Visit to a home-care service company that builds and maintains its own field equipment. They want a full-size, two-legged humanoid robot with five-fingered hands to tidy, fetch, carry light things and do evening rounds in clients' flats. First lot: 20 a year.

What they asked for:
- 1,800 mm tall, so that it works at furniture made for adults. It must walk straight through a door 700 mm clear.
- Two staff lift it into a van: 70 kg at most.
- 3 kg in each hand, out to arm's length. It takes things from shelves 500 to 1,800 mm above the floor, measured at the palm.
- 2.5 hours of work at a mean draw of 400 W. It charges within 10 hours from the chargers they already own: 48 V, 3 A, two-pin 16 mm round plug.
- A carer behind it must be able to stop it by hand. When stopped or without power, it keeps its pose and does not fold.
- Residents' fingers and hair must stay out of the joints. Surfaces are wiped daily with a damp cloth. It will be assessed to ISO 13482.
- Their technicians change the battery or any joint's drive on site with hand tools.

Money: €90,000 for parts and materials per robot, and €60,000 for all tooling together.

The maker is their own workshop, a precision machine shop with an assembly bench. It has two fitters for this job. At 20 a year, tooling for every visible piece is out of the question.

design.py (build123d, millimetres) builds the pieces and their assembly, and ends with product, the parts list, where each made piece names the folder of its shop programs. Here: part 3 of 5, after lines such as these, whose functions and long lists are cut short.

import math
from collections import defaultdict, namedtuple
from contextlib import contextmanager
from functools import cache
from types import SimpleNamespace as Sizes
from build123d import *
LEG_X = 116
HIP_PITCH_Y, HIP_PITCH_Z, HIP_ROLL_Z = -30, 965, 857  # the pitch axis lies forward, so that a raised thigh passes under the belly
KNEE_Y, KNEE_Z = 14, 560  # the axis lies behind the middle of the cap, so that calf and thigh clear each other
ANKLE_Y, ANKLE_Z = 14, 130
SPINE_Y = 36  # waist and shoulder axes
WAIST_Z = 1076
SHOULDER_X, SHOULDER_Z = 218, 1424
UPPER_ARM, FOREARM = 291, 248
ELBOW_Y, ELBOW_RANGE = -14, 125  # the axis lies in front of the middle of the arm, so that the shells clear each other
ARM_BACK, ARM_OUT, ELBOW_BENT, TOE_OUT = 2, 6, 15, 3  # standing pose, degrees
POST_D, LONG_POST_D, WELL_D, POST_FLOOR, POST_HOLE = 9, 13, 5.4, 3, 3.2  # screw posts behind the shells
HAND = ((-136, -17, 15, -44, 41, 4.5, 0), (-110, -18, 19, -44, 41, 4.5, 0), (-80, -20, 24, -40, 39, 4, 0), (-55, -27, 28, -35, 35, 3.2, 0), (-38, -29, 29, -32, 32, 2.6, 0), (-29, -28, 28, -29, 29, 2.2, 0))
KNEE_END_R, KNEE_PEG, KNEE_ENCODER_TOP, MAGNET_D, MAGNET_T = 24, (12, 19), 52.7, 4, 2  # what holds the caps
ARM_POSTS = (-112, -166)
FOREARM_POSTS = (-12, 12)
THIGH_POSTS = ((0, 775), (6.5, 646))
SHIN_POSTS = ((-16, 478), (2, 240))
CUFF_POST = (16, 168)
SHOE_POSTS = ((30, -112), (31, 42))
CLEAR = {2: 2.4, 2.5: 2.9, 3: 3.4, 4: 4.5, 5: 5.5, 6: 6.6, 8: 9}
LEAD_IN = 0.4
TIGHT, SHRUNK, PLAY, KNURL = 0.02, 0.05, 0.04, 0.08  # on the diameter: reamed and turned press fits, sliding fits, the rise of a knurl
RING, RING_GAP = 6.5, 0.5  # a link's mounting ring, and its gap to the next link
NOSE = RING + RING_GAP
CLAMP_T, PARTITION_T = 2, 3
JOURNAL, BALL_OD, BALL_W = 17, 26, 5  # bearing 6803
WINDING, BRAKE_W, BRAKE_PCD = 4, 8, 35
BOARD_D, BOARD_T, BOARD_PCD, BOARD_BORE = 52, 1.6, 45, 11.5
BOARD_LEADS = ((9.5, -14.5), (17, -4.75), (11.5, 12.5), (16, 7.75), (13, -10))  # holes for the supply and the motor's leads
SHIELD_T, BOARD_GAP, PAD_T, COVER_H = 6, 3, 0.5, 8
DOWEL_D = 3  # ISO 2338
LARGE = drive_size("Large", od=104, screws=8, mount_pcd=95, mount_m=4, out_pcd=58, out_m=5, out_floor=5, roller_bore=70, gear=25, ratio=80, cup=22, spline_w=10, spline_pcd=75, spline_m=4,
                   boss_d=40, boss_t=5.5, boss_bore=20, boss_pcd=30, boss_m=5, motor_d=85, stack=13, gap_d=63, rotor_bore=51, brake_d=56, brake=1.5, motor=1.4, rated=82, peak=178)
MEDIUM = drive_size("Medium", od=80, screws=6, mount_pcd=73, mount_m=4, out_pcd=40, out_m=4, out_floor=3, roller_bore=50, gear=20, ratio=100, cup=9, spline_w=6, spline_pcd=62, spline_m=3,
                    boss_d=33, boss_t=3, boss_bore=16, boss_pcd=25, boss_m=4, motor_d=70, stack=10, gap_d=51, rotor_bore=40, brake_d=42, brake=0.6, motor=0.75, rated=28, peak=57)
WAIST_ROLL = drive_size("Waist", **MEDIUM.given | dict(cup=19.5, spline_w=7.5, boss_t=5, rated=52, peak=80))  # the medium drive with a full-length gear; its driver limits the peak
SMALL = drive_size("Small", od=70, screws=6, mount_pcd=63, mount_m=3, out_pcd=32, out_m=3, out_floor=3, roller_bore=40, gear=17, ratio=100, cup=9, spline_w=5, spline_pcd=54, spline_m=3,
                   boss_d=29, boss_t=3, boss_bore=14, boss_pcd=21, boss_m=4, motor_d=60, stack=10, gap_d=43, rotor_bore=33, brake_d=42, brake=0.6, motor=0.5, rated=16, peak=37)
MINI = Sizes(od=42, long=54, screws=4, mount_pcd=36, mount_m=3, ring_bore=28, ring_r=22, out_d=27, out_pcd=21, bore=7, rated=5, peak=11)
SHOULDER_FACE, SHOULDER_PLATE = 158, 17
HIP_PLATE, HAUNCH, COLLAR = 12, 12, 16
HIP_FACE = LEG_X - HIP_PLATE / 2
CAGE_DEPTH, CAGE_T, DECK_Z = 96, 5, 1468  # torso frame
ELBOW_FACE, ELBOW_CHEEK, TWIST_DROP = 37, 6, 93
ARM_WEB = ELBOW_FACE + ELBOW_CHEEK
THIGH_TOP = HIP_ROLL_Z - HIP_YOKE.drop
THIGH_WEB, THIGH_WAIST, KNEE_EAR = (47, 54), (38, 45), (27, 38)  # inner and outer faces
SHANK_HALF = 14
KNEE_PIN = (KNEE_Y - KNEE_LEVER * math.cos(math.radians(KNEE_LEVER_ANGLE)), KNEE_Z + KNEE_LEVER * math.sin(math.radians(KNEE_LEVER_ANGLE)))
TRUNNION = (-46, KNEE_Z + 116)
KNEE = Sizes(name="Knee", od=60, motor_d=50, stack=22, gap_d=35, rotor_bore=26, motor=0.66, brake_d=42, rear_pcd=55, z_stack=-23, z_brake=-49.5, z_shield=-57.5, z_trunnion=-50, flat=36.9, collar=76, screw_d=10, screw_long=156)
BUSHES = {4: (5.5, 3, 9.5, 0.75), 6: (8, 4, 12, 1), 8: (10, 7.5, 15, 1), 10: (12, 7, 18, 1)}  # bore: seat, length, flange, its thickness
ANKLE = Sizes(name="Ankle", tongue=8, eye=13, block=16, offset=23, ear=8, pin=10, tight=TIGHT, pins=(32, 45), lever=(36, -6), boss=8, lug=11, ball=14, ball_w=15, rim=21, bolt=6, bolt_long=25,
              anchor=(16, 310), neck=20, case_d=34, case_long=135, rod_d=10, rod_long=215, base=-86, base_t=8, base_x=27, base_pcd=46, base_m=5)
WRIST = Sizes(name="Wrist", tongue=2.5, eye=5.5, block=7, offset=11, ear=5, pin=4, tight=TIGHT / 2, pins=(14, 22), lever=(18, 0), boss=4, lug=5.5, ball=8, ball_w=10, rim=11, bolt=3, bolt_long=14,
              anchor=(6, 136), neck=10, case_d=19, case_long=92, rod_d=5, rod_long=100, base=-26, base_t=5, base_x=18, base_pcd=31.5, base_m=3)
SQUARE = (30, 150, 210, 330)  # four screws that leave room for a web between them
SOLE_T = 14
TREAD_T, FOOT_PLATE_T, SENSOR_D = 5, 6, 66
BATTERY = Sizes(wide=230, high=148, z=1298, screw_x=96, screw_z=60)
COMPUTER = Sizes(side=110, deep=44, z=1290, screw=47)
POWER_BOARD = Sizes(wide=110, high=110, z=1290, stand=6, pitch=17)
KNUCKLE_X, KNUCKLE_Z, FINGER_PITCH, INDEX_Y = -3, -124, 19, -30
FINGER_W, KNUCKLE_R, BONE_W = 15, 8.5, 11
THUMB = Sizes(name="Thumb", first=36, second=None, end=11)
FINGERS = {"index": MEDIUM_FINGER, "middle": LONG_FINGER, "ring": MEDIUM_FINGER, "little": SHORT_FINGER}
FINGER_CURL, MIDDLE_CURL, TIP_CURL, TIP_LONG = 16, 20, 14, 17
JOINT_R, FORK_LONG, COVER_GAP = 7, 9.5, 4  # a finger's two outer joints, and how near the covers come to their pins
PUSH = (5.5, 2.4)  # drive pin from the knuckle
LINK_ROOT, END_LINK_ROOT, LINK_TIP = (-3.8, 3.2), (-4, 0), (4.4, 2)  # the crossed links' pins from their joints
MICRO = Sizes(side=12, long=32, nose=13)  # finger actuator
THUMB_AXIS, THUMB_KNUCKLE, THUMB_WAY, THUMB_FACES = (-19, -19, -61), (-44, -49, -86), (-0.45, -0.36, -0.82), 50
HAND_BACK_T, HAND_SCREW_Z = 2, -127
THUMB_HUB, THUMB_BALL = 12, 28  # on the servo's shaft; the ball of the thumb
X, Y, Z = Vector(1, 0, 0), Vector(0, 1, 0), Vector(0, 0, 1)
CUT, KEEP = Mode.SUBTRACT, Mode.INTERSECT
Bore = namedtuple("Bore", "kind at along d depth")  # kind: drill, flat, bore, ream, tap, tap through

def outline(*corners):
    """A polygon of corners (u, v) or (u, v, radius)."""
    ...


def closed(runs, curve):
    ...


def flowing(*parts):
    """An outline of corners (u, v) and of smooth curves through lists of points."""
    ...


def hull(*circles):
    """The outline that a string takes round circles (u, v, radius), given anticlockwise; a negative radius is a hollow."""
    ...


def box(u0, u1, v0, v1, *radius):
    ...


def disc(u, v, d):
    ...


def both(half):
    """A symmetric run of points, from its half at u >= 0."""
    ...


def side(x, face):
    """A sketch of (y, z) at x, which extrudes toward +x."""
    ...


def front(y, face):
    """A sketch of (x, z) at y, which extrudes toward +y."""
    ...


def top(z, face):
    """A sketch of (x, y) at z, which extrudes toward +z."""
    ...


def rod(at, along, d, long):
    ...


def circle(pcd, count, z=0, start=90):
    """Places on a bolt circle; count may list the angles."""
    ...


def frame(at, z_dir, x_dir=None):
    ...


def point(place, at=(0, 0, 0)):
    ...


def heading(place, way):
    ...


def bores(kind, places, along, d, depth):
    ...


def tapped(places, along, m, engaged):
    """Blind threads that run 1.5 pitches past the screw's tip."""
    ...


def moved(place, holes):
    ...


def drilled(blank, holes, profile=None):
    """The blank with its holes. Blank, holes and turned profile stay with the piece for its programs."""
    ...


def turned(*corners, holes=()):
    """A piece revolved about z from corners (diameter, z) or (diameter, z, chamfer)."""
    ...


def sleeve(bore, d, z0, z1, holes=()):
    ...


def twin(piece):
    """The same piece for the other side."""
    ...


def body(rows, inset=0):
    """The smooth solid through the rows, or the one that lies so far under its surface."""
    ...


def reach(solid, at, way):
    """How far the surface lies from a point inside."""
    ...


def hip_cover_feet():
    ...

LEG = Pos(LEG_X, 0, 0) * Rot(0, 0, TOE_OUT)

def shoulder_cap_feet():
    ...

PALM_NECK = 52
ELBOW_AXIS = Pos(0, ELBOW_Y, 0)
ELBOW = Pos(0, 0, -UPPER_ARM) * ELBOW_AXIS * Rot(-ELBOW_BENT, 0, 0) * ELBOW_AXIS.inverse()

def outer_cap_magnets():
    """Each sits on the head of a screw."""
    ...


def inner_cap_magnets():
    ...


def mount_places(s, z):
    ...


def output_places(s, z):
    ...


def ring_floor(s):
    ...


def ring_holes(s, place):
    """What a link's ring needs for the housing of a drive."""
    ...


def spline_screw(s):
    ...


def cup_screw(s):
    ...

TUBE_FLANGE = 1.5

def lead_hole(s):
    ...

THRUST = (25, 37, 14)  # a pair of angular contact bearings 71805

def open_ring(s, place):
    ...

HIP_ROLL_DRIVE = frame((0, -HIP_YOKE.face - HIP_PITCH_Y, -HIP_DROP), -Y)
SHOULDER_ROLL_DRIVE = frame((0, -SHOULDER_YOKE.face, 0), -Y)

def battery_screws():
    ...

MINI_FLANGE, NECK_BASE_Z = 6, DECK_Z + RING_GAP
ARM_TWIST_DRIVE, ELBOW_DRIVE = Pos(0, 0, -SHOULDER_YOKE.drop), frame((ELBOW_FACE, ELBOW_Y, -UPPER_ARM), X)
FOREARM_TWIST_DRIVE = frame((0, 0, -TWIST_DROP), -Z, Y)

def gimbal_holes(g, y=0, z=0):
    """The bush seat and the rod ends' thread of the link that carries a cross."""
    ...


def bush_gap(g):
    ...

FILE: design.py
def make_fork(g):
    inner, (y, z), crown = g.eye + bush_gap(g), g.lever, g.pin - g.offset
    outer = inner + g.ear
    with BuildPart() as fork:
        extrude(side(-g.lug, hull((-outer, g.base, 0), (outer, g.base, 0), (outer + 9, max(g.base + g.base_t + 1, z - 36), -9), (y, z, g.boss), (inner, crown + 7, -7), (-outer + 2, crown - 2, 2))), 2 * g.lug)
        extrude(top(g.base, box(-g.base_x, g.base_x, -outer, outer)), g.base_t)
        extrude(top(-g.offset - g.lug - 1, box(-20, 20, -inner, inner)), 40, mode=CUT)
    return drilled(fork.part, bores("ream", [(0, -outer, -g.offset)], Y, g.pin - g.tight, y + g.boss + outer) + bores("tap through", [(g.lug, y, z)], -X, g.bolt, 2 * g.lug)
                   + bores("drill", circle(g.base_pcd, SQUARE, g.base), Z, CLEAR[g.base_m], g.base_t))


KNEE_BEARING = (17, 35, 10)  # 6003


def make_thigh_frame():
    roof, r, end = THIGH_TOP - RING_GAP, MEDIUM.ring_r, KNEE_Z - KNEE_END_R
    (a, b), (c, d), (e, f) = THIGH_WEB, THIGH_WAIST, KNEE_EAR
    fork, upper = ((e, end - 1), (e, 608), (c, 628, 7)), ((c, 700), (a, 718, 7), (a, roof - RING, 6.5))
    with BuildPart() as thigh:
        extrude(side(-b, hull((KNEE_Y, KNEE_Z, KNEE_END_R), (124, 660, -100), (r - 10, roof - 20, 10), (r, roof, 0), (-r, roof, 0), (*TRUNNION, 13))), 2 * b)
        extrude(front(-60, outline(*both(((f, end - 1), (f, 612, 7), (d, 628), (d, 694, 7), (b, 712), (b, roof))))), 120, mode=KEEP)
        for y, deep in ((-60, 71), (17, 40)):
            extrude(front(y, outline(*both(fork + upper))), deep, mode=CUT)
        extrude(front(0, outline(*both((*fork, (c, 640, 7))))), 30, mode=CUT)  # leaves a web that ties the two cheeks
        extrude(front(0, outline(*both(((c, 690, 7), *upper)))), 30, mode=CUT)
        extrude(side(-b, outline((-30, 722, 9), (22, 722, 9), (24, 764, 9), (-28, 764, 9))), 2 * b, mode=CUT)
        extrude(side(-b, hull((-9, 644, 9), (-9, 680, 13))), 2 * b, mode=CUT)
        open_ring(MEDIUM, Pos(0, 0, THIGH_TOP))
    holes = ring_holes(MEDIUM, Pos(0, 0, THIGH_TOP)) + bores("ream", [(d, *TRUNNION)], -X, BUSHES[8][0], 2 * d)
    for way in (1, -1):
        holes += bores("bore", [(way * f, KNEE_Y, KNEE_Z)], X * -way, KNEE_BEARING[1], KNEE_BEARING[2]) + bores("flat", [(way * f, KNEE_Y, KNEE_Z)], X * -way, 30, f - e + 1)
        holes += bores("ream", [(way * f, KNEE_Y + y, KNEE_Z + z) for y, z in both((KNEE_PEG,))], X * -way, DOWEL_D, 7)
        holes += [Bore("tap through", Vector(way * x, y, z), X * -way, 2.5, 7) for x, (y, z) in zip((b, d), THIGH_POSTS)]
    return drilled(thigh.part, holes)


def make_shank_frame():
    g, half = ANKLE, SHANK_HALF
    lug = (ANKLE_Y + g.anchor[0], ANKLE_Z + g.anchor[1])
    with BuildPart() as shank:
        extrude(side(-half, hull((ANKLE_Y, ANKLE_Z, g.eye), (16, 418, -9), (*lug, 9), (36, 476, -20), (KNEE_Y, KNEE_Z, 19), (*KNEE_PIN, 11), (-25, 470, 12), (-8, 250, 10))), 2 * half)
        extrude(front(-50, outline((-6.5, KNEE_Z + 20, 6.5), (6.5, KNEE_Z + 20, 6.5), (6.5, 630), (-6.5, 630))), 80, mode=CUT)
        for way in (1, -1):
            extrude(side(way * g.tongue, box(-30, 60, 100, ANKLE_Z + 22)), way * half, mode=CUT)
            extrude(side(way * g.lug, box(lug[0] - 14, 60, 400, 490, 9)), way * half, mode=CUT)
            extrude(side(way * 3, hull((-2, 266, 10), (-14, 446, 15))), way * half, mode=CUT)
    shell_screws = [h for way in (1, -1) for h in tapped([(way * half, y, z) for y, z in (*SHIN_POSTS, CUFF_POST)], X * -way, 2.5, 5)]
    return drilled(shank.part, gimbal_holes(g, ANKLE_Y, ANKLE_Z) + bores("ream", [(half, KNEE_Y, KNEE_Z)], -X, KNEE_BEARING[0], 2 * half) + bores("ream", [(half, *KNEE_PIN)], -X, 10 - TIGHT, 2 * half) + shell_screws)


def make_knee_shaft():
    x, d = KNEE_EAR[1], KNEE_BEARING[0] - 0.03
    return turned((0, 0.3 - x), (d, 0.3 - x, 0.8), (d, x), (22, x), (22, x + 2.5, LEAD_IN), (0, x + 2.5), holes=tapped([(0, 0, 0.3 - x)], Z, 8, 14))


def make_knee_spacer():
    return sleeve(KNEE_BEARING[0] + 0.1, 22, 0, KNEE_EAR[1] - KNEE_BEARING[2] - SHANK_HALF)


SENSOR_PCD = 56


def make_foot_plate():
    with BuildPart() as plate:
        extrude(top(SOLE_T, hull((-14, -176, 26), (14, -176, 26), (36, -110, 16), (14, 48, 22), (-14, 48, 22), (-36, -110, 16))), FOOT_PLATE_T)
        extrude(top(SOLE_T, hull((0, -168, 16), (0, -86, 12))), FOOT_PLATE_T, mode=CUT)
    z = SOLE_T + FOOT_PLATE_T
    return drilled(plate.part, bores("drill", circle(SENSOR_PCD, SQUARE, z), -Z, CLEAR[5], FOOT_PLATE_T) + bores("drill", [(x, y, z) for x, y in both(SHOE_POSTS)], -Z, CLEAR[3], FOOT_PLATE_T))


# ================================================================ hands
def turn(p, degrees):
    """A point (x, z) turned about y, the way a finger curls."""
    c, s = math.cos(math.radians(degrees)), math.sin(math.radians(degrees))
    return p[0] * c + p[1] * s, p[1] * c - p[0] * s


def arc_slot(centre, p, start, end, wide):
    """The way that a pin at p takes round the centre."""
    r = math.hypot(*p)
    runs = [[Vector(*centre) + Vector(*turn(p, a)) * (1 + way * wide / 2 / r) for a in (start, (start + end) / 2, end)[::way]] for way in (1, -1)]
    return closed(runs, lambda run: Edge.make_three_point_arc(*run))


def link_ends(f, second=False):
    """The pins of the crossed link that runs through the first or the second phalanx."""
    root, curl, long = (END_LINK_ROOT, MIDDLE_CURL, f.second) if second else (LINK_ROOT, FINGER_CURL, f.first)
    return turn(root, -curl), (LINK_TIP[0], LINK_TIP[1] - long)


def bone_bar(z, long):
    extrude(top(z, box(-BONE_W / 2, BONE_W / 2, -BONE_W / 2, BONE_W / 2, 2)), long)


def bone_tongue(long, root, tip):
    """The far end of a phalanx, and the room for its crossed link."""
    half = FINGER_W / 2
    extrude(front(-half, outline((-6, 6 - long), (-2, 6 - long), (-6, 14 - long))), FINGER_W, mode=CUT)  # crease
    extrude(front(-4.2, hull((0, -long, JOINT_R), (0, 10 - long, 4))), 8.4)
    extrude(front(-1.1, hull((*root, 3.2), (*tip, 2.9))), 2.2, mode=CUT)
    extrude(front(-1.1, disc(0, -long, 2 * JOINT_R + 1)), 2.2, mode=CUT)
    extrude(front(-half, arc_slot((0, -long), LINK_TIP, -42, 86, 2.6)), FINGER_W, mode=CUT)
    extrude(front(-half, disc(0, -long, 3.2)), FINGER_W, mode=CUT)


def bone_fork(long):
    """The near end of a phalanx, and its bar."""
    extrude(front(-JOINT_R, disc(0, 0, 2 * JOINT_R)), 2 * JOINT_R)
    bone_bar(-long, long - 2)
    extrude(front(-JOINT_R, box(-4, 4, 0.5 - FORK_LONG, 0)), 2 * JOINT_R)
    extrude(front(-4.5, disc(0, 0, 2 * JOINT_R + 1.2)), 9, mode=CUT)


def fork_holes(curl):
    x, z = turn(LINK_TIP, -curl)
    return bores("ream", [(0, JOINT_R, 0)], -Y, 3, 2 * JOINT_R) + bores("ream", [(x, JOINT_R, z)], -Y, 2, 2 * JOINT_R)

def make_first_phalanx(f):
    half, push = FINGER_W / 2, turn(PUSH, -FINGER_CURL)
    with BuildPart() as bone:
        extrude(front(-half, disc(0, 0, 2 * KNUCKLE_R)), FINGER_W)
        bone_bar(7.6 - f.first, f.first - 12)
        extrude(front(-2.3, disc(0, 0, 2 * KNUCKLE_R + 2)), 4.6, mode=CUT)  # for the actuator's rod
        bone_tongue(f.first, *link_ends(f))
        extrude(front(-half, hull((0.85 * push[0], 0.85 * push[1], 1.1), (2 * push[0], 2 * push[1], 1.1))), FINGER_W, mode=CUT)
        extrude(front(-half, arc_slot((0, 0), LINK_ROOT, 16, -92, 2.6)), FINGER_W, mode=CUT)
        extrude(front(-half, disc(0, 0, 3.2)), FINGER_W, mode=CUT)
    return drilled(bone.part, bores("ream", [(END_LINK_ROOT[0], 4.2, END_LINK_ROOT[1] - f.first)], -Y, 2, 8.4) if f.second else [])


def make_second_phalanx(f):
    with BuildPart() as bone:
        bone_fork(f.second - 7.6)
        bone_tongue(f.second, *link_ends(f, True))
    return drilled(bone.part, fork_holes(MIDDLE_CURL))


def make_end_phalanx(curl, more=0):
    """It ends in a peg for the rubber tip."""
    with BuildPart() as bone:
        bone_fork(FORK_LONG + more)
        extrude(top(-FORK_LONG - more, disc(0, 0, 7.9)), 6 - TIP_LONG)
    return drilled(bone.part, fork_holes(curl))


def make_finger_cover(start, end, joints):
    """A channel over the back of a phalanx, cut away round the joints at its ends."""
    half, inner, back = FINGER_W / 2, BONE_W / 2 + 0.1, JOINT_R + 1.4
    with BuildPart() as cover:
        extrude(top(-end, outline((-4, -half), (back, -half, 4.5), (back, half, 4.5), (-4, half))), end - start)
        extrude(top(-end, outline((-5, -inner), (BONE_W / 2, -inner, 2), (BONE_W / 2, inner, 2), (-5, inner))), end - start, mode=CUT)
        for z in joints:
            way = 1 if z else -1
            extrude(front(-half, outline((-5, -z), (6.6, -z), (6.6, way * 4 - z), (4.3, way * FORK_LONG - z), (0, way * FORK_LONG - z), (-5, way * (12 if z else FORK_LONG) - z))), FINGER_W, mode=CUT)
        add([rod((back, 0, z), -X, 2, 0.6) for z in (-start - 4, 4 - end)], mode=CUT)
    return cover.part


def make_first_cover(f):
    return make_finger_cover(KNUCKLE_R + 1, f.first - COVER_GAP, (f.first,))


def make_second_cover(f):
    return make_finger_cover(COVER_GAP, f.second - COVER_GAP, (0, f.second))


def make_thumb_end_cover():
    return make_finger_cover(COVER_GAP, FORK_LONG + THUMB.end - 0.2, (0,))


def make_fingertip():
    with BuildPart() as tip:
        revolve(front(0, outline((4, 0), (7.2, 0), (6.2, -TIP_LONG, 5), (0, -TIP_LONG), (0, 5.5 - TIP_LONG), (4, 5.5 - TIP_LONG))), Axis.Z)
    return tip.part


def make_finger_link(f, second=False):
    long = math.dist(*link_ends(f, second))
    with BuildPart() as link:
        extrude(top(0, hull((0, 0, 2.2), (3.6, -3.1, -2), (long - 3.6, -3.1, -2), (long, 0, 2.2), (long - 3.6, 3.1, -2), (3.6, 3.1, -2))), 1.5)
    return drilled(link.part, bores("drill", [(0, 0, 0), (long, 0, 0)], Z, 2.2, 1.5))


def make_finger_actuator_case():
    half = MICRO.side / 2
    with BuildPart() as case:
        extrude(top(MICRO.nose, box(PUSH[0] - half, PUSH[0] + half, -half, half, 1)), MICRO.long)
        extrude(top(MICRO.nose, disc(PUSH[0], 0, 4.1)), MICRO.long - 3, mode=CUT)
    return case.part


def make_finger_actuator_rod():
    with BuildPart() as push_rod:
        extrude(top(PUSH[1] - 1.8, disc(PUSH[0], 0, 4)), 32)
        extrude(front(-4.5, disc(*PUSH, 2)), 9)
    return push_rod.part


@cache
def finger_seat():
    """The room that a finger and its actuator take in the palm."""
    half, reach_x = MICRO.side / 2 + 0.1, KNUCKLE_R + 0.7
    with BuildPart(mode=Mode.PRIVATE) as room:
        extrude(front(-FINGER_W / 2 - 0.3, box(-30, reach_x, -30, reach_x)), FINGER_W + 0.6)
        extrude(front(-half, box(PUSH[0] - MICRO.side / 2, 40, MICRO.nose, MICRO.nose + MICRO.long + 0.2)), 2 * half)
        extrude(front(-4.8, box(PUSH[0] - 2.5, 40, 0, MICRO.nose + 1)), 9.6)
        extrude(front(-2, box(PUSH[0] - 2, 40, MICRO.nose + 1, MICRO.nose + MICRO.long + 9)), 4)
    return room.part


def knuckles():
    return [Pos(KNUCKLE_X, INDEX_Y + k * FINGER_PITCH, KNUCKLE_Z) for k in range(4)]


def knuckle_holes(y, long):
    return bores("ream", [(0, y, 0)], Y, 3, long) + bores("ream", [(LINK_ROOT[0], y, LINK_ROOT[1])], Y, 2, long)


@cache
def hand_screws():
    places = [(INDEX_Y + k * FINGER_PITCH, HAND_SCREW_Z) for k in range(4)] + [(12, -46)]
    return [Vector(round(reach(body(HAND), (0, y, z), X) - 1, 1), y, z) for y, z in places]


def thumb_sweep():
    """The room through which the thumb swings."""
    x, y, _ = THUMB_AXIS
    return Solid.extrude(top(-100, outline((x, y), (x + 16, y - 40), (x - 50, y - 50), (x - 40, y + 34))), Z * 67)


@cache
def make_left_palm():
    x, y, z = THUMB_AXIS
    with BuildPart() as palm:
        add(body(HAND, HAND_BACK_T + 0.1))
        extrude(side(-40, outline((-40.9, -140), (38, -140), (38, -60), (29.4, -38), (24.8, -28), (-24.8, -28), (-29.4, -38), (-40.9, -67))), 80, mode=KEEP)  # the hand back slides on over these flats
        extrude(top(WRIST.base - 2.9, disc(0, 0, PALM_NECK)), 2.9)
        extrude(top(WRIST.base - 8, disc(0, 0, PALM_NECK - 4)), 6)
        add(thumb_sweep(), mode=CUT)
        extrude(top(z, disc(x, y, 16)), 26)
        extrude(top(z, disc(x, y, 16)), -THUMB_BALL - 1, mode=CUT)
        extrude(top(z + 1.5, disc(x, y, 12.2)), 40, mode=CUT)  # thumb servo
        extrude(top(z, disc(x, y, 6.6)), 2, mode=CUT)
        add([place * finger_seat() for place in knuckles()], mode=CUT)
        extrude(side(-2, outline((-31, -75, 3), (29, -75, 3), (22, -52, 3), (-22, -52, 3))), 40, mode=CUT)  # wiring bay
        extrude(top(-56, disc(-15, 0, 6)), 30, mode=CUT)
        extrude(side(-18, disc(0, -58, 8)), 20, mode=CUT)
        add(rod((-15, 0, -31), Vector(x + 15, y), 4.5, 20), mode=CUT)  # for the thumb's leads
        add([rod(p, -Z, 4, 8) for p in circle(WRIST.base_pcd, [a + 90 for a in SQUARE], WRIST.base)], mode=CUT)
        add([rod(p + X, -X, 1.7, 8) for p in hand_screws()], mode=CUT)
    return drilled(palm.part, moved(Pos(KNUCKLE_X, 0, KNUCKLE_Z), knuckle_holes(-44, 86)))


def make_right_palm():
    return twin(make_left_palm())


@cache
def make_left_hand_back():
    with BuildPart() as back:
        add(body(HAND))
        extrude(front(-60, flowing((2, -131), (40, -131), (40, -31), ((-9, -31), (-7, -42), (-6, -62), (-7.5, -90), (-9.5, -114)))), 120, mode=KEEP)
        add(body(HAND, HAND_BACK_T), mode=CUT)
        add([rod(p, X, 4.6, 4) + rod(p, -X, 2.5, 4) for p in hand_screws()], mode=CUT)
    return back.part


def make_right_hand_back():
    return twin(make_left_hand_back())


def thumb_place():
    up, back = -Vector(THUMB_WAY).normalized(), -circle(2, (THUMB_FACES,))[0]
    return frame(THUMB_KNUCKLE, up, back - up * back.dot(up))


@cache
def make_left_thumb_base():
    x, y, z = THUMB_AXIS
    middle = point(thumb_place(), (0, 0, 22))
    with BuildPart(mode=Mode.PRIVATE) as block:
        extrude(top(9, box(-2.5, 11.8, -7.6, 7.6, 1.5)), MICRO.nose + MICRO.long - 7)
        extrude(front(-10.4, hull((0, 0, 7), (8, 9.5, 2), (-4, 9.5, 2))), 20.8)
    with BuildPart() as base:
        add(thumb_place() * block.part)
        extrude(top(z - THUMB_HUB, hull((x, y, 6.5), (middle.X, middle.Y, 5))), THUMB_HUB - 0.5)
        loft([top(z - THUMB_HUB, hull((x, y, 6.5), (middle.X, middle.Y, 5))), top(z - THUMB_BALL, hull((x, y, 4), (0.8 * x + 0.2 * middle.X, 0.8 * y + 0.2 * middle.Y, 3.7)))], ruled=True)
        add(thumb_place() * finger_seat(), mode=CUT)
        add(Pos(x, y, z) * servo_shaft(0.1), mode=CUT)
    return drilled(base.part, moved(thumb_place(), knuckle_holes(-11, 22)))


def make_right_thumb_base():
    return twin(make_left_thumb_base())


def make_thumb_cover():
    start, end = 11.8, MICRO.nose + MICRO.long + 2
    with BuildPart() as cover:
        extrude(top(start, outline((0.5, -9.2), (13.4, -9.2, 4), (13.4, 9.2, 4), (0.5, 9.2))), end - start)
        extrude(front(-11, outline((0.5, start, 3), (15, start), (15, end), (0.5, end, 8))), 22, mode=KEEP)
        extrude(top(start, outline((-5, -7.7), (11.8, -7.7, 1.5), (11.8, 7.7, 1.5), (-5, 7.7))), end - start, mode=CUT)
    return cover.part


def servo_shaft(play):
    """A 6 mm shaft with a flat."""
    return rod((0, 0, -THUMB_HUB), Z, 6 + play, THUMB_HUB + 7) - Solid.extrude(top(-0.2, box(-4, 4, 2.5 + play / 2, 4)), Z * -20)


def make_thumb_servo_case():
    return turned((6.1, 1.5), (12, 1.5), (12, 25.5), (0, 25.5), (0, 7.1), (6.1, 7.1))


def make_thumb_servo_shaft():
    with BuildPart() as shaft:
        add(servo_shaft(0))
    return shaft.part


# ================================================================ electrics
def make_battery():
    half = CAGE_DEPTH / 2
    with BuildPart() as pack:
        extrude(front(-half, box(-BATTERY.wide / 2, BATTERY.wide / 2, BATTERY.z - BATTERY.high / 2, BATTERY.z + BATTERY.high / 2, 8)), CAGE_DEPTH)
        extrude(top(BATTERY.z + BATTERY.high / 2, box(-14, 14, 24, 38, 2)), -4, mode=CUT)  # the socket is sunk, so that the pack slides out under a shoulder
    return drilled(pack.part, battery_threads())


def battery_threads():
    return [Bore("tap through", Vector(x, way * CAGE_DEPTH / 2, z), Y * -way, 4, 11) for x, z in battery_screws() for way in (1, -1)]


def make_computer():
    c = COMPUTER
    with BuildPart() as module:
        extrude(top(0, box(-c.side / 2, c.side / 2, -c.side / 2, c.side / 2, 5)), 5)
        extrude(top(5, box(-c.side / 2, c.side / 2, -40, 40, 3)), c.deep - 5)
        with BuildSketch(Plane.XY.offset(c.deep)):  # fins of the heat sink
            with GridLocations(9, 0, 11, 1):
                Rectangle(5, c.side)
        extrude(amount=-18, mode=CUT)
        extrude(top(5, box(-30, 30, 20, 30)), c.deep - 5)
        extrude(top(5, box(-30, 30, -30, -20)), c.deep - 5)
    return drilled(module.part, bores("drill", circle(2 * math.sqrt(2) * c.screw, 4, 0, 45), Z, CLEAR[3], 5) + fan_threads())


def fan_threads():
    return bores("tap through", circle(50 * math.sqrt(2), (45, 225), COMPUTER.deep), -Z, 3, 6)


def make_fan():
    with BuildPart() as fan:
        extrude(top(0, box(-30, 30, -30, 30, 4)), 10)
        extrude(top(0, disc(0, 0, 57)), 10, mode=CUT)
        extrude(top(0, disc(0, 0, 24)), 9)
        with Locations((0, 0, 5)), PolarLocations(20, 7):
            Box(18, 9, 1, rotation=(35, 0, 0))
    return drilled(fan.part, bores("drill", circle(50 * math.sqrt(2), 4, 0, 45), Z, CLEAR[3], 10))


def make_power_board():
    p = POWER_BOARD
    with BuildPart() as board:
        extrude(top(0, box(-p.wide / 2, p.wide / 2, -p.high / 2, p.high / 2)), BOARD_T)
    return drilled(board.part, bores("drill", circle(2 * math.sqrt(2) * COMPUTER.screw, 4, 0, 45), Z, 3.2, BOARD_T))


def sensor_threads():
    return (bores("tap through", circle(SENSOR_PCD, SQUARE, SOLE_T + FOOT_PLATE_T), Z, 5, 10) + bores("tap through", circle(ANKLE.base_pcd, SQUARE, ANKLE_Z + ANKLE.base), -Z, 5, 10))


def make_force_sensor():
    low, high = SOLE_T + FOOT_PLATE_T, ANKLE_Z + ANKLE.base
    return turned((0, low), (SENSOR_D, low), (SENSOR_D, high - 4), (SENSOR_D - 8, high - 4), (SENSOR_D - 8, high), (0, high), holes=sensor_threads())


def make_camera():
    with BuildPart() as camera:
        extrude(top(0, box(-12, 12, -12, 12, 2)), 8)
        extrude(top(8, disc(0, 0, 14)), 12)
    return camera.part


def make_inertial_unit():
    with BuildPart() as unit:
        extrude(top(0, box(-12, 12, -12, 12, 2)), 9)
    return unit.part


def make_speaker():
    return turned((0, -18), (28, -18), (28, -9), (44, -2), (52, -2), (52, 0), (42, 0), (16, -6), (0, -6))


NUT_PANEL = 2  # the panel for which the makers draw these units' nuts


def make_stop_button():
    return turned((0, -34), (16, -34), (16, 0), (20, 0), (20, 5, 1), (13, 5), (13, 13), (30, 13, 1), (30, 27, 4), (0, 27))  # its 20 mm contact block plugs on behind the nut


def make_main_switch():
    with BuildPart() as switch:
        add(turned((0, -26), (14, -26), (14, -15), (16, -15), (16, 0), (18, 0), (18, 2, 0.8), (12, 2), (12, 2.3), (0, 2.3)))
        with Locations((0, 0, -29.5)), GridLocations(4, 0, 3, 1):
            Box(0.5, 2.8, 7)
    return switch.part


def make_stop_button_nut():
    with BuildPart() as nut:
        with Locations((0, 0, -NUT_PANEL - 2)):
            Cylinder(10, 4)
            with PolarLocations(10, 12):
                Cylinder(1, 4, mode=CUT)
            Cylinder(8, 4, mode=CUT)
    return nut.part


def make_panel_nut(thick):
    with BuildPart() as nut:
        with BuildSketch(Plane.XY.offset(math.copysign(NUT_PANEL, thick))):
            RegularPolygon(9, 6, major_radius=False)
            Circle(8.04, mode=CUT)
        extrude(amount=thick)
    return nut.part


def make_charging_socket():
    return turned((0, -12), (9.6, -12), (9.6, -7.5), (16, -7.5), (16, -2.5), (19, -2.5), (19, 0), (16, 0), (16, 11.5, LEAD_IN), (13.2, 11.5), (13.2, 1), (0, 1))


# ================================================================ where each copy sits, what holds it, and in which order it goes in
PLACES, BODIES = defaultdict(list), defaultdict(list, pelvis=[])
JOINS, JOINTS, LOOPS, COUPLES, DRIVES, SLINGS, CABLES, TOOLS, GROUPS = ([] for _ in range(9))
STEPS = [[]]
now = Sizes(hand=0)  # limbs are laid out for the left side (1); for the right (-1) every place is mirrored
TRUNK = ("pelvis", "waist yoke", "torso", "neck", "head")
HOME = Location()
TURNED_ROUND = ("phalanx", "first cover", "first link", "Thumb end cover", "Thumb cover", "elbow yoke", "upper arm frame", "Shoulder crown", "Arm bellows", "Shoulder plate")  # back to front on the right


def limb(name):
    return name if name in TRUNK or not now.hand else ("left " if now.hand > 0 else "right ") + name


def own(name):
    """The piece of this side."""
    return limb(name).capitalize()


def seen(v):
    v = Vector(v)
    return [round(c, 4) for c in (-v.X if now.hand < 0 else v.X, v.Y, v.Z)]


def put(piece, link, place):
    """A piece that both sides share is turned over its own plane of symmetry for the right."""
    if now.hand < 0:
        at, up, across = (Vector(seen(v)) for v in (place.position, heading(place, Z), heading(place, X)))
        same_front_and_back = "finger " in piece.lower() or piece.endswith(TURNED_ROUND)
        place = frame(at, up, across) if same_front_and_back else frame(at, -up, across) if piece == "Shoulder pitch yoke" else frame(at, up, -across)
    PLACES[piece].append(place)
    BODIES[limb(link)].append(copy := f"{piece}-{len(PLACES[piece])}")
    return copy


def step(copies, place=HOME, *moves):
    """The copies come in along the moves, which are given from their place outward."""
    entry = {"put": [copies] if isinstance(copies, str) else list(copies)}
    if len(moves) == 1:
        entry |= {"from": seen(heading(place, moves[0]).normalized()), "travel": round(moves[0].length, 1)}
    elif moves:
        entry["path"] = [seen(heading(place, move)) for move in moves]
    STEPS[-1].append(entry)
    return copies


def fit(piece, link, place, *moves, on=None, by="glue"):
    copy = step(put(piece, link, place), place, *moves)
    JOINS.extend([copy, other, by] for other in ([on] if isinstance(on, str) else on or []))
    return copy


def fit_all(piece, link, place, spots, way, travel, on=None, by="press"):
    """Copies that stand at the spots with their z along way, and come from there."""
    copies = step([put(piece, link, place * frame(spot, way)) for spot in spots], place, way * travel)
    JOINS.extend([copy, on, by] for copy in copies if on)
    return copies


def screws(m, long, link, place, spots, way):
    """Every screw in metal goes in with medium thread lock."""
    return fit_all(f"Cap screw M{m}x{long}", link, place, spots, way, long + 12)


def shell_screws(link, place, feet, way):
    return screws(2.5, 8, link, place, [Vector(foot) + way * POST_FLOOR for foot in feet], way)


@contextmanager
def aside(name):
    """What is built on the bench first."""
    STEPS.append([])
    yield "@" + limb(name)
    GROUPS.append({"group": limb(name), "steps": STEPS.pop()})


def joint(name, kind, parent, child, place, axis, limits=None):
    way = Vector(seen(heading(place, axis))) * (-1 if now.hand < 0 and kind != "slide" else 1)
    JOINTS.append({"name": limb(name), "type": kind, "on": limb(parent), "moves": limb(child), "at": seen(place.position), "axis": list(way)} | ({"range": limits} if limits else {}))


def loop(a, b, place, axis, **more):
    LOOPS.append({"between": [limb(a), limb(b)], "at": seen(place.position), "axis": seen(heading(place, axis))} | more)


def drive(name, by, rated, peak, speed, **more):
    DRIVES.append({"joint": limb(name), "by": list(by), "rated": rated, "peak": peak, "speed": speed} | more)


def sling(copy, a, b):
    SLINGS.append([copy, limb(a), limb(b)])
    return copy


def cable(d, *runs):
    """Each run is a link, a place, and the points that the cable passes there."""
    spots = [(limb(link), point(place, p)) for link, place, *points in runs for p in points]
    ways = [(spots[min(k + 1, len(spots) - 1)][1] - p).normalized() if k == 0 else (p - spots[k - 1][1]).normalized() if k == len(spots) - 1 else
            ((spots[k + 1][1] - p).normalized() + (p - spots[k - 1][1]).normalized()).normalized() for k, (_, p) in enumerate(spots)]
    CABLES.append({"d": d, "finish": "black rubber", "through": [[link, seen(p), seen(way)] for (link, p), way in zip(spots, ways)]})


def leads(d, apart, *runs):
    """Supply and return, side by side."""
    for way in (apart, -apart):
        cable(d, *[(link, Pos(way * (d / 2)) * place, *points) for link, place, *points in runs])


def bearing(name, fixed, turning, place, move, seat=None, shaft=None):
    # seats are drawn at the rings' sizes; their bands give a light press, and shoulders hold the rings
    outer, inner = step([put(f"{name} outer ring", fixed, place), put(f"{name} inner ring", turning, place)], place, move)
    JOINS.extend([ring, other, "press"] for ring, other in ((outer, seat), (inner, shaft)) if other)
    return outer, inner


def board_place(s, place):
    return place * frame((0, 0, s.z_shield - SHIELD_T - BOARD_GAP), -Z)


LEAD_Z = BOARD_T + 4.6
AXIS_FEED, RIM_FEED, KNEE_FEED = ((0, 0, 8), (5, -4, LEAD_Z)), ((0, -26, 3.5), (1, -18, 4.5)), ((0, 8, 9), (8, 3, LEAD_Z))  # from the harness's splice toward a driver board


def motor_end(s, fixed, rotor, place, shaft, feed, tube=None, output=None):
    """Shim, brake, rear bearing, encoders, driver and cover: the same in every drive."""
    rear, brake = place * Pos(0, 0, s.z_shield), "Large brake" if s is LARGE else "Brake"
    fit("Rotor shim", rotor, place * Pos(0, 0, s.z_brake), Z * -30)
    _, disc_copy = step([put(f"{brake} magnet", fixed, rear), put(f"{brake} disc", rotor, rear)], rear, Z * -40)
    JOINS.append([disc_copy, shaft, "press"])
    bearing("Rotor bearing", fixed, rotor, rear * Pos(0, 0, -BALL_W), Z * -30, shaft=shaft)
    fit(f"{s.name} bearing shield", fixed, place, Z * -30)
    screws(2.5, 8, fixed, rear, circle(s.rear_pcd, 3, -SHIELD_T), -Z)
    screws(2.5, 10, fixed, rear, circle(BRAKE_PCD, (0, 180), -SHIELD_T), -Z)
    fit("Motor encoder ring", rotor, rear, Z * -20, on=shaft)
    if tube:
        fit("Output encoder ring", output, rear, Z * -20, on=tube)
    board = board_place(s, place)
    fit("Thermal pad", fixed, board * Pos(0, 0, -PAD_T), Z * 20)
    fit("Driver board", fixed, board, Z * 20)
    fit("Drive cover", fixed, board, Z * 20)
    screws(2.5, 10, fixed, board, circle(BOARD_PCD, 3, BOARD_T + POST_FLOOR), Z)
    r, flip = lead_hole(s), now.hand or 1

    def on_board(*points):
        return fixed, board, *[(flip * x, y, z) for x, y, z in points]
    ways = [(1.3, 90 + 120 * k, (5, -18), (13.5, -8 - 2 * k), end) for k, end in enumerate(BOARD_LEADS[2:])] + [(0.6, angle, (-5, -18), (-15, -9), (-16.25, y)) for angle, y in ((30, -3.25), (150, -2.25))]
    for d, angle, *bends, end in ways:  # three windings and the brake, side by side in one hole
        cable(d, (fixed, place * Pos(circle(2.85 - d, (angle,))[0]), (0, r + 3 * (s is LARGE or s is MEDIUM) * (d > 1), s.z_stack - s.stack - WINDING), (0, r, s.z_shield), (0, r, s.z_shield - SHIELD_T - 2)),
              on_board((0.3, 2 - r, 3.6), *[(*p, LEAD_Z) for p in bends if math.dist(p, end) > 3], (*end, BOARD_T if d > 1 else LEAD_Z - 0.5)))
    for end in BOARD_LEADS[:2]:  # supply and return; the CAN pair runs with them
        cable(1.6, on_board(*feed, (0.85 * end[0], 0.85 * end[1], LEAD_Z - 1), (*end, BOARD_T)))


def rotary(name, s, parent, child, place, limits, speed, housing_moves=False, turned_by=0, feed=AXIS_FEED):
    """A strain wave drive, built on the bench, and the axis that it turns."""
    fixed, output = (child, parent) if housing_moves else (parent, child)
    rotor, out = name + " rotor", place * Rot(0, 0, turned_by)
    kin = MEDIUM if s is WAIST_ROLL else s  # whose bearings and motor it shares
    back = place * Pos(0, 0, s.z_partition - kin.z_partition)
    with aside(name + " output") as output_group:
        hub = fit(f"{kin.name} output hub", output, out)
        outer, _ = bearing(f"{kin.name} crossed roller bearing", fixed, output, place * Pos(0, 0, s.z_clamp), Z * -30, shaft=hub)
        fit(f"{kin.name} bearing clamp", output, out * Pos(0, 0, s.z_cup), Z * -20)
        flexspline = fit(f"{s.name} flexspline", output, out, Z * -20)
        tube = fit(f"{s.name} cable tube", output, out, Z * -40)
        screws(s.boss_m, cup_screw(s), output, out, circle(s.boss_pcd, s.screws, s.z_cup - s.boss_t - TUBE_FLANGE, 0), -Z)
    with aside(name + " drive") as group:
        housing = fit(f"{s.name} drive housing", fixed, place)
        fit(f"{kin.name} housing seal", fixed, place * Pos(0, 0, s.z_clamp - 0.4), Z * 20)
        step(output_group, place, Z * 100)
        JOINS.append([outer, housing, "press"])
        fit(f"{s.name} circular spline", fixed, place, Z * -70)
        wave = fit(f"{s.name} wave generator", rotor, place, Z * -70)
        partition = fit(f"{kin.name} partition", fixed, back, Z * -60)
        screws(s.spline_m, spline_screw(s), fixed, place, circle(s.spline_pcd, s.screws, s.z_partition - PARTITION_T, 0), -Z)
        _, inner = bearing("Rotor bearing", fixed, rotor, place * Pos(0, 0, s.z_partition - 1 - BALL_W), Z * -60, seat=partition)
        shaft = fit(f"{kin.name} rotor shaft", rotor, back, Z * -70, on=[wave, inner], by="press")
        magnets = fit(f"{kin.name} motor rotor", rotor, back, Z * -50, on=shaft)
        stator = fit(f"{kin.name} motor stator", fixed, back, Z * -50, on=housing)
        motor_end(kin, fixed, rotor, back, shaft, feed, tube, output)
    joint(name, "hinge", parent, child, place, Z, limits)
    joint(rotor, "hinge", fixed, rotor, place, -Z if housing_moves else Z)
    COUPLES.append({"follows": limb(rotor), "drive": limb(name), "ratio": -s.ratio, "between": [wave, flexspline], "unit": True})
    drive(name, (stator, magnets), min(s.rated, round(0.7 * s.motor * s.ratio)), s.peak, speed, brake=True)
    return group


def mini(name, parent, child, place, limits, speed, *moves):
    parts = step([put("Mini actuator case", parent, place), put("Mini actuator output", child, place)], place, *moves)
    screws(3, 10, parent, place, mount_places(MINI, ring_floor(MINI) - NOSE), Z)
    joint(name, "hinge", parent, child, place, Z, limits)
    drive(name, parts, MINI.rated, MINI.peak, speed)


def mount(group, s, link, place, *moves):
    """A drive goes into a link's ring from behind, and is dowelled and screwed from the front."""
    housing = next(g for g in GROUPS if "@" + g["group"] == group)["steps"][0]["put"][0]
    step(group, place, *moves)
    fit_all("Dowel pin 3x10", link, place, circle(s.mount_pcd, (0, 180), -NOSE - 4), Z, 26, on=housing)
    screws(s.mount_m, 10, link, place, mount_places(s, ring_floor(s) - NOSE), Z)
    return housing


def hub_screws(s, link, place):
    return screws(s.out_m, 14 if s is LARGE else 10, link, place, output_places(s, s.out_floor), Z)


def bushes(bore, link, place, way, half, seat):
    for sign in (1, -1):
        fit_all(f"Flanged bush {bore}", link, place, [way * (sign * half)], way * sign, 15, on=seat)


def strut(name, g, parent, child, place, upper, lower, way, stroke, move):
    """A linear actuator between two balls, which are bolted on from the side."""
    up = (upper - lower).normalized()
    ends = [place * frame(p, up) for p in (upper, lower)]
    parts = [put(f"{g.name} actuator case", name + " case", ends[0]), put(f"{g.name} actuator rod", name + " rod", ends[1])]
    step(parts + [put(f"{g.name} actuator ball", link, place * frame(p, way)) for link, p in ((parent, upper), (child, lower))], place, move)
    for link, p in ((parent, upper), (child, lower)):
        fit_all(f"Button screw M{g.bolt}x{g.bolt_long}", link, place, [p + way * (g.ball_w / 2)], way, 35)
    joint(name + " ball", "ball", parent, name + " case", ends[0], Z, [-28, 28])
    joint(name + " stroke", "slide", name + " case", name + " rod", ends[1], -Z, stroke)
    loop(name + " rod", child, ends[1], X, type="ball")
    return parts


def gimbal(g, parent, child, place, carrier, axes, end):
    """A cross between the carrier and the fork."""
    name, second = g.name.lower(), place * Pos(0, 0, -g.offset)
    bushes(g.pin, parent, place, X, g.tongue, carrier)
    with aside(name + " cross") as group:
        cross = fit(f"{g.name} cross", name + " cross", place)
        bushes(g.pin, name + " cross", second, Y, g.eye, cross)
    step(group, place, Z * -40)
    fit_all(f"Hardened pin {g.pin}x{g.pins[0]}", name + " cross", place, [X * (-g.pins[0] / 2)], X, 50, on=cross)
    step(end.group, place, Z * -50)
    fit_all(f"Hardened pin {g.pin}x{g.pins[1]}", child, second, [Y * (g.pins[1] / 2)], -Y, 60, on=end.fork)
    joint(axes[0].name, "hinge", parent, name + " cross", place, X, axes[0].limits)
    joint(axes[1].name, "hinge", name + " cross", child, second, Y, axes[1].limits)


def strut_pair(g, parent, child, place, axes, stroke):
    """Two linear actuators: together they turn the first axis of a cross, opposed the second."""
    for k, (way, axis, other) in enumerate(zip((X, -X), axes, axes[::-1]), 1):
        out = way * (g.lug + g.ball_w / 2)
        parts = strut(f"{g.name.lower()} actuator {k}", g, parent, child, place, out + Vector(0, *g.anchor), out + Vector(0, *g.lever), way, stroke, way * 50)
        drive(axis.name, parts, *axis.drive, brake=g is ANKLE, **{"with": limb(other.name)})  # the rating is that of both actuators at mid-range


def axis_of(name, limits, *rating):
    return Sizes(name=name, limits=limits, drive=rating)


def finger(name, f, base, seat, place):
    """An actuator in the base, and a finger that is built aside; the base's two pins follow."""
    first = place * Rot(0, FINGER_CURL, 0)
    second, (root, tip) = first * Pos(0, 0, -f.first) * Rot(0, MIDDLE_CURL, 0), link_ends(f)
    parts = step([put("Finger actuator case", base, place), put("Finger actuator rod", name + " rod", place)], place, X * 40)
    JOINS.append([parts[0], seat, "glue"])
    outer = name + (" middle" if f.second else " end")

    def link_place(bone, a, b):
        return bone * frame((a[0], -0.75, a[1]), Y, Vector(b[0] - a[0], 0, b[1] - a[1]))

    def joint_pins(link, bone, long, fork):
        fit_all("Knurled pin 3x14", link, bone, [(0, -JOINT_R, -long)], Y, 20, on=fork)
        fit_all("Knurled pin 2x14", link, bone, [(LINK_TIP[0], -JOINT_R, LINK_TIP[1] - long)], Y, 20, on=fork)
    with aside(name) as group:
        bone = fit(f"{f.name} first phalanx", name, first)
        fit(f"{f.name} first link", name + " link", link_place(first, root, tip), X * 60)
        if f.second:
            third, (a, b) = second * Pos(0, 0, -f.second) * Rot(0, TIP_CURL, 0), link_ends(f, True)
            fit(f"{f.name} second link", name + " end link", link_place(second, a, b), X * 20)
            fit_all("Knurled pin 2x8", name, second, [(a[0], -4, a[1])], Y, 15, on=bone)
            middle = fit(f"{f.name} second phalanx", outer, second, Vector(b[0] - a[0], 0, b[1] - a[1]) * 1.5)
            joint_pins(outer, first, f.first, middle)
            end = fit("Finger end phalanx", name + " end", third, Z * -25)
            joint_pins(name + " end", second, f.second, end)
            fit(f"{f.name} second cover", outer, second, X * 20, on=middle)
        else:
            third, end = second * Pos(0, 0, -f.end), fit("Thumb end phalanx", outer, second, Z * -25)
            joint_pins(outer, first, f.first, end)
            fit("Thumb end cover", outer, second, X * 20, on=end)
        fit(f"{f.name} first cover", name, first, X * 20, on=bone)
        fit("Fingertip", name + " end", third * Pos(0, 0, -FORK_LONG), Z * -25, on=end)
    step(group, place, Vector(-PUSH[0], 0, -PUSH[1]) * 5)
    joint(name, "hinge", base, name, place, Y, [-FINGER_CURL, 75 - FINGER_CURL])
    joint(outer, "hinge", name, outer, second, Y)
    joint(name + " link", "hinge", base, name + " link", place * Pos(LINK_ROOT[0], 0, LINK_ROOT[1]), Y)
    joint(name + " stroke", "slide", base, name + " rod", place * Pos(PUSH[0], 0, PUSH[1]), -Z, [-3, 7])
    loop(name + " link", outer, first * Pos(tip[0], 0, tip[1]), Y)
    loop(name, name + " rod", place * Pos(PUSH[0], 0, PUSH[1]), Y, type="slot", along=seen(heading(place, Vector(PUSH[0], 0, PUSH[1]).normalized())))
    if f.second:  # a second crossed link curls the end joint with the middle one
        joint(name + " end", "hinge", outer, name + " end", third, Y)
        joint(name + " end link", "hinge", name, name + " end link", second * Pos(a[0], 0, a[1]), Y)
        loop(name + " end link", name + " end", second * Pos(b[0], 0, b[1]), Y)
    drive(name, parts, 0.55, 1.1, 120)


def knuckle_pins(link, seat, place, long):
    fit_all(f"Knurled pin 3x{long}", link, place, [(0, -long / 2, 0)], Y, long + 10, on=seat)
    fit_all(f"Knurled pin 2x{long}", link, place, [(LINK_ROOT[0], -long / 2, LINK_ROOT[1])], Y, long + 10, on=seat)


def hand(place, wrist):
    swing = place * Pos(THUMB_AXIS)
    joint("thumb swing", "hinge", "hand", "thumb base", swing, -Z, [0, 60])
    with aside("thumb base") as thumb:
        base = fit(own("thumb base"), "thumb base", place)
        finger("thumb", THUMB, "thumb base", base, place * thumb_place())
        knuckle_pins("thumb base", base, place * thumb_place(), 20)
        fit("Thumb cover", "thumb base", place * thumb_place(), X * 25, on=base)
    with aside("hand") as group:
        palm = fit(own("palm"), "hand", place)
        fit_all("Threaded insert M3", "hand", wrist, circle(WRIST.base_pcd, SQUARE, WRIST.base), Z, 15, on=palm)  # heat-set
        for name, f, knuckle in zip(FINGERS, FINGERS.values(), knuckles()):
            finger(name + " finger", f, "hand", palm, place * knuckle)
        knuckle_pins("hand", palm, place * Pos(KNUCKLE_X, INDEX_Y + 1.5 * FINGER_PITCH, KNUCKLE_Z), 80)
        step(thumb, place, Vector(-30, -30, 0))
        servo = step([put("Thumb servo case", "hand", swing), put("Thumb servo shaft", "thumb base", swing)], swing, Z * 50)
        JOINS.extend([[servo[0], palm, "glue"], [servo[1], base, "glue"]])
        drive("thumb swing", servo, 0.4, 0.9, 120)
        fit(own("hand back"), "hand", place, X * 50)
        fit_all("Tapping screw 2.2x6.5", "hand", place, hand_screws(), X, 15)
        fork = fit("Wrist fork", "hand", wrist, Z * 20)
        screws(3, 10, "hand", wrist, circle(WRIST.base_pcd, SQUARE, WRIST.base + WRIST.base_t), Z)
    TOOLS.append({"on": palm, "at": seen(point(place, (-16, 0, -110))), "payload_kg": 3})
    return Sizes(group=group, fork=fork, palm=palm)


SHOULDER_PITCH_DRIVE = frame((SHOULDER_FACE, SPINE_Y, SHOULDER_Z), X)
SHOULDER_LINK = Pos(SHOULDER_X, SPINE_Y, SHOULDER_Z) * Rot(ARM_BACK, 0, 0)
ARM_LINK = SHOULDER_LINK * Rot(0, -ARM_OUT, 0)
FOREARM_LINK = ARM_LINK * ELBOW
HAND_LINK = FOREARM_LINK * Pos(0, 0, -FOREARM)
WRIST_LINK = HAND_LINK * Rot(0, 0, -90)
HIP_LINK, HIP_ROLL_LINK = Pos(LEG_X, HIP_PITCH_Y, HIP_PITCH_Z), Pos(LEG_X, 0, HIP_ROLL_Z)
HIP_PITCH_DRIVE = frame((HIP_FACE, HIP_PITCH_Y, HIP_PITCH_Z), X)
KNEE_UP = Vector(0, TRUNNION[0] - KNEE_PIN[0], TRUNNION[1] - KNEE_PIN[1]).normalized()
KNEE_DRIVE = LEG * frame(Vector(0, *TRUNNION) + KNEE_UP * KNEE.z_trunnion, -KNEE_UP)
FOOT_LINK = LEG * Pos(0, ANKLE_Y, 0)
WAIST_LINK = Pos(0, SPINE_Y, WAIST_Z) * Rot(0, 180, 0)
CAGE_FRONT, CAGE_BACK = SPINE_Y - CAGE_DEPTH / 2 - CAGE_T, SPINE_Y + CAGE_DEPTH / 2 + CAGE_T

def leg():
    roll_place, yaw_place, ankle = HIP_LINK * HIP_ROLL_DRIVE, LEG * Pos(0, 0, THIGH_TOP), FOOT_LINK * Pos(0, 0, ANKLE_Z)
    knee, trunnion, pin = LEG * Pos(0, KNEE_Y, KNEE_Z), LEG * Pos(0, *TRUNNION), LEG * frame((0, *KNEE_PIN), -KNEE_UP)
    roll = rotary("hip roll", LARGE, "hip pitch yoke", "hip roll yoke", roll_place, [-20, 35], 180)
    yaw = rotary("hip yaw", MEDIUM, "hip roll yoke", "thigh", yaw_place, [-40 - TOE_OUT, 40 - TOE_OUT], 180, housing_moves=True, turned_by=-TOE_OUT)
    joint("knee", "hinge", "thigh", "shank", knee, X, [0, 120])
    joint("knee drive swing", "hinge", "thigh", "knee drive", trunnion, X)
    joint("knee stroke", "slide", "knee drive", "knee screw", pin, Z, [-1, 105])
    joint("knee rotor", "hinge", "knee drive", "knee rotor", KNEE_DRIVE, Z)
    loop("knee screw", "shank", pin, X)
    with aside("knee drive") as knee_drive:
        housing = fit("Knee drive housing", "knee drive", KNEE_DRIVE)
        _, inner = bearing("Thrust bearing", "knee drive", "knee rotor", KNEE_DRIVE * Pos(0, 0, -2 - THRUST[2]), Z * -60, seat=housing)
        fit("Thrust sleeve", "knee drive", KNEE_DRIVE, Z * -50, on=housing)
        nut = fit("Roller screw nut", "knee rotor", KNEE_DRIVE, Z * -60, on=inner, by="press")
        fit("Lock ring", "knee rotor", KNEE_DRIVE * Pos(0, 0, -2), Z * 20)
        magnets = fit("Knee motor rotor", "knee rotor", KNEE_DRIVE, Z * -50, on=nut)
        stator = fit("Knee motor stator", "knee drive", KNEE_DRIVE, Z * -50, on=housing)
        motor_end(KNEE, "knee drive", "knee rotor", KNEE_DRIVE, nut, KNEE_FEED)
    drive("knee", (stator, magnets), 105, 222, 300, brake=True)  # 1.76 and 3.7 kN at the full lever, near 50 degrees; 0.4 of it when straight, 0.82 at 90 and 0.54 at 120 degrees
    with aside("foot") as foot:
        plate = fit("Foot plate", "foot", FOOT_LINK)
        fit("Force sensor", "foot", FOOT_LINK, Z * 30)
        screws(5, 14, "foot", FOOT_LINK, circle(SENSOR_PCD, SQUARE, SOLE_T), -Z)
        shoe = fit("Shoe", "foot", FOOT_LINK, Z * 60)
        fit("Toe cap", "foot", FOOT_LINK, Y * -70, on=shoe)
        fit("Instep plate", "foot", FOOT_LINK, Z * 70, on=shoe)
        fit_all("Tapping screw 2.9x13", "foot", FOOT_LINK, [(x, y, SOLE_T) for x, y in both(SHOE_POSTS)], -Z, 25)
        fit("Sole", "foot", FOOT_LINK, Z * -30, on=plate)
    with aside("ankle fork") as fork_group:
        fork = fit("Ankle fork", "foot", ankle)
    with aside("shank") as shank_group:
        shank = fit("Shank frame", "shank", LEG)
        axes = axis_of("ankle pitch", [-45, 50], 50, 137, 240), axis_of("ankle roll", [-25, 25], 26, 70, 180)
        gimbal(ANKLE, "shank", "foot", ankle, shank, axes, Sizes(group=fork_group, fork=fork))
        step(foot, ankle, Z * -100)
        for spot in circle(ANKLE.base_pcd, SQUARE, ANKLE.base + ANKLE.base_t):  # down past the cross
            fit("Cap screw M5x16", "foot", ankle * Pos(spot), Z * 20, X * math.copysign(2, Vector(spot).X), Z * 90)
        strut_pair(ANKLE, "shank", "foot", ankle, axes, [-42, 26])
        screw = fit("Roller screw", "knee screw", pin, Z * -40)
        fit_all("Hardened pin 10x28", "shank", pin, [X * -SHANK_HALF], X, 40, on=shank)
    COUPLES.append({"follows": limb("knee rotor"), "drive": limb("knee stroke"), "ratio": 360 / 2, "between": [nut, screw], "unit": True})
    with aside("thigh") as thigh_group:
        thigh = fit("Thigh frame", "thigh", LEG)
        mount(yaw, MEDIUM, "thigh", yaw_place, Z * -9.5, Y * -100)
        fit("Hip roll yoke", "hip roll yoke", HIP_ROLL_LINK, Z * 20)
        hub_screws(MEDIUM, "hip roll yoke", Pos(LEG_X, 0, THIGH_TOP))
        for way in (X, -X):
            fit_all("Flanged bush 8", "thigh", trunnion, [way * THIGH_WAIST[0]], -way, 12, on=thigh)
        step(knee_drive, LEG, Y * -80)
        step(shank_group, pin, Z * 165)
        for way in (X, -X):
            fit_all("Trunnion pin", "knee drive", trunnion, [way * (KNEE.motor_d / 2)], way, 40, on=housing)
            fit("Knee spacer", "shank", knee * frame(way * SHANK_HALF, way), Z * 40)
            bearing("Knee bearing", "thigh", "shank", knee * frame(way * (KNEE_EAR[1] - KNEE_BEARING[2]), way), Z * 30, seat=thigh)
        shaft = fit("Knee shaft", "shank", knee * frame((0, 0, 0), X), Z * 90)
        fit("Washer M8", "shank", knee * frame(X * -KNEE_EAR[1], -X), Z * 15)
        fit("Button screw M8x16", "shank", knee * frame(X * (-KNEE_EAR[1] - 1.6), -X), Z * 25)
        fit("Encoder magnet", "shank", knee * frame(X * (KNEE_EAR[1] + 2.5), X), Z * 15, on=shaft)
    with aside("leg") as group:
        fit("Hip pitch yoke", "hip pitch yoke", HIP_LINK)
        mount(roll, LARGE, "hip pitch yoke", roll_place, Z * -110)
        step(thigh_group, roll_place, Z * 20)
        hub_screws(LARGE, "hip roll yoke", roll_place)
        gaiter(own("knee bellows"), "thigh", LEG, "thigh", "shank")
        gaiter("Ankle bellows", "foot", FOOT_LINK, "shank", "foot")
        for way in (X, -X):
            fit_all("Dowel pin 3x10", "thigh", knee, [way * (KNEE_EAR[1] - 6) + Vector(0, *p) for p in both((KNEE_PEG,))], way, 26, on=thigh)
        with aside("outer knee cap") as outer_cap:
            cap = fit("Knee cap " + "AB"[now.hand < 0], "thigh", knee * frame((0, 0, 0), X), on=thigh, by="snap")
            fit("Knee encoder", "thigh", knee * frame(X * (KNEE_ENCODER_TOP - 9), X), Z * -20, on=cap)
        step(outer_cap, knee, X * 30)
        fit("Knee cap " + "BA"[now.hand < 0], "thigh", knee * frame((0, 0, 0), -X, -Y), Z * 30, on=thigh, by="snap")
        for half, way in halves():
            shin = fit(f"Shin shell {half}", "shank", LEG, way * 80)
            fit(f"Ankle cuff {half}", "shank", LEG, way * 80, on=shin)
            fit(f"Calf plate {half}", "shank", LEG, way * 40, on=shin)
            shell_screws("shank", LEG, [way * SHANK_HALF + Vector(0, *p) for p in (*SHIN_POSTS, CUFF_POST)], way)
        thigh_cover("inner", -X)
    step(group, HOME, X * 120)
    screws(5, 20, "hip pitch yoke", HIP_PITCH_DRIVE, output_places(LARGE, HIP_PLATE), Z)
    with aside("hip cover") as group:
        cover = fit(own("hip cover"), "hip pitch yoke", HOME)
        fit(own("hip guard"), "hip pitch yoke", HOME, Vector(-30, 20, 30), on=cover)
    step(group, HOME, X * 130)
    shell_screws("hip pitch yoke", HOME, hip_cover_feet(), X)
    gaiter(own("hip bellows"), "hip pitch yoke", HOME, "pelvis", "thigh")  # its top is taped to the crotch and the hip cover, its hem to the thigh
    stay = fit(own("hip stay"), "hip pitch yoke", HOME, Z * -16 + X * 2, X * 40, on=cover)
    thigh_cover("outer", X)
    fit(own("thigh rim"), "hip pitch yoke", LEG, X * 80, on=stay)


def halves():
    """Shell A lies toward +x on both limbs."""
    return (("A", X * now.hand), ("B", X * -now.hand))


def thigh_cover(which, way):
    fit(own(which + " thigh shell"), "thigh", LEG, way * 100)
    shell_screws("thigh", LEG, [way * x[1] + Vector(0, *p) for x, p in zip((THIGH_WEB, THIGH_WAIST), THIGH_POSTS)], way)


def gaiter(piece, link, place, a, b):
    # threaded on before the two links are joined, and seated here; the cuffs are taped to the shells, except where a limb twists and one cuff slides
    copy = sling(fit(piece, link, place), a, b)
    STEPS[-1][-1]["in_place"] = "threaded"
    return copy


def magnetic_cap(piece, link, place, spots, heads):
    with aside(piece) as group:
        cap = fit(own(piece), link, place)
        magnets = fit_all("Cap magnet", link, place, [spot + Z * MAGNET_T for spot in spots], -Z, 15, on=cap, by="glue")
    step(group, place, Z * 20)
    JOINS.extend([magnet, head, "magnet"] for magnet, head in zip(magnets, heads))


def arm():
    roll_place, twist_place, elbow_place = SHOULDER_LINK * SHOULDER_ROLL_DRIVE, ARM_LINK * ARM_TWIST_DRIVE, ARM_LINK * ELBOW_DRIVE
    roll = rotary("shoulder roll", MEDIUM, "shoulder pitch yoke", "shoulder roll yoke", roll_place, [-5 - ARM_OUT, 120 - ARM_OUT], 180, turned_by=ARM_OUT)
    twist = rotary("arm twist", SMALL, "shoulder roll yoke", "upper arm", twist_place, [-90, 90], 180, housing_moves=True)
    elbow = rotary("elbow", SMALL, "upper arm", "forearm", elbow_place, [ELBOW_BENT - ELBOW_RANGE, ELBOW_BENT], 180, turned_by=-ELBOW_BENT, feed=RIM_FEED)
    cover_screws = GROUPS[-1]["steps"][-1]["put"]
    with aside("forearm") as forearm:
        fit(own("elbow yoke"), "forearm", FOREARM_LINK)
        mini("forearm twist", "forearm", "forearm spar", FOREARM_LINK * FOREARM_TWIST_DRIVE, [-90, 90], 240, Z * -130)
        spar = fit("Forearm spar", "forearm spar", WRIST_LINK, Z * -20)
        screws(3, 12, "forearm spar", FOREARM_LINK * FOREARM_TWIST_DRIVE, output_places(MINI, MINI_FLANGE), Z)
        count = len(JOINTS)
        fingers = hand(HAND_LINK, WRIST_LINK)
        finger_joints, JOINTS[count:] = JOINTS[count:], []
        axes = axis_of("wrist bend", [-60, 60], 6.5, 12, 240), axis_of("wrist side bend", [-25, 25], 4, 7, 240)
        gimbal(WRIST, "forearm spar", "hand", WRIST_LINK, spar, axes, fingers)
        strut_pair(WRIST, "forearm spar", "hand", WRIST_LINK, axes, [-24, 24])
        JOINTS.extend(finger_joints)
    with aside("arm") as group:
        fit(own("upper arm frame"), "upper arm", ARM_LINK)
        mount(twist, SMALL, "upper arm", twist_place, Z * -9.5, Y * -90)
        mount(elbow, SMALL, "upper arm", elbow_place, Z * -90)
        fit("Shoulder roll yoke", "shoulder roll yoke", ARM_LINK, Z * 20)
        hub_screws(SMALL, "shoulder roll yoke", twist_place)
        step(forearm, ARM_LINK, X * 20)
        yoke_screws = hub_screws(SMALL, "forearm", FOREARM_LINK * ELBOW_AXIS * frame(X * ELBOW_FACE, X))
        gaiter("Elbow bellows", "forearm", FOREARM_LINK, "upper arm", "forearm")
        magnetic_cap("outer elbow cap", "forearm", FOREARM_LINK * ELBOW_AXIS * frame((0, 0, 0), X), outer_cap_magnets(), yoke_screws[::2])
        magnetic_cap("inner elbow cap", "upper arm", ARM_LINK * ELBOW_AXIS * frame(Z * -UPPER_ARM, -X), inner_cap_magnets(), cover_screws)
        gaiter("Wrist bellows", "forearm spar", FOREARM_LINK, "forearm", "hand")
        for half, way in halves():
            fit(f"Upper arm shell {half}", "upper arm", ARM_LINK, way * 70)
            shell_screws("upper arm", ARM_LINK, [way * ARM_WEB + Z * z for z in ARM_POSTS], way)
            fit(f"Forearm shell {half}", "forearm", FOREARM_LINK, way * 70)
            shell_screws("forearm", FOREARM_LINK, [way * ARM_WEB + Vector(0, y, RING / 2 + RING_GAP - TWIST_DROP) for y in FOREARM_POSTS], way)
    with aside("shoulder yoke") as yoke_group:
        yoke = fit("Shoulder pitch yoke", "shoulder pitch yoke", SHOULDER_LINK)
        fit(own("shoulder boot"), "shoulder pitch yoke", SHOULDER_LINK, X * -30, on=yoke)
    step(yoke_group, SHOULDER_LINK, X * 30)
    hub_screws(MEDIUM, "shoulder pitch yoke", SHOULDER_PITCH_DRIVE * Rot(0, 0, ARM_BACK))
    housing = mount(roll, MEDIUM, "shoulder pitch yoke", roll_place, Z * -100)
    fit("Shoulder crown", "shoulder pitch yoke", SHOULDER_LINK, Z * 40, on=housing)
    step(group, roll_place, Z * 20)
    hub_screws(MEDIUM, "shoulder roll yoke", roll_place * Rot(0, 0, ARM_OUT))
    cap = fit(own("shoulder cap"), "shoulder roll yoke", ARM_LINK, X * 110)
    shell_screws("shoulder roll yoke", ARM_LINK, shoulder_cap_feet(), -Y)
    JOINS.append([gaiter("Arm bellows", "shoulder roll yoke", ARM_LINK, "shoulder roll yoke", "upper arm"), cap, "glue"])


def sides():
    for now.hand in (1, -1):
        yield now.hand
    now.hand = 0
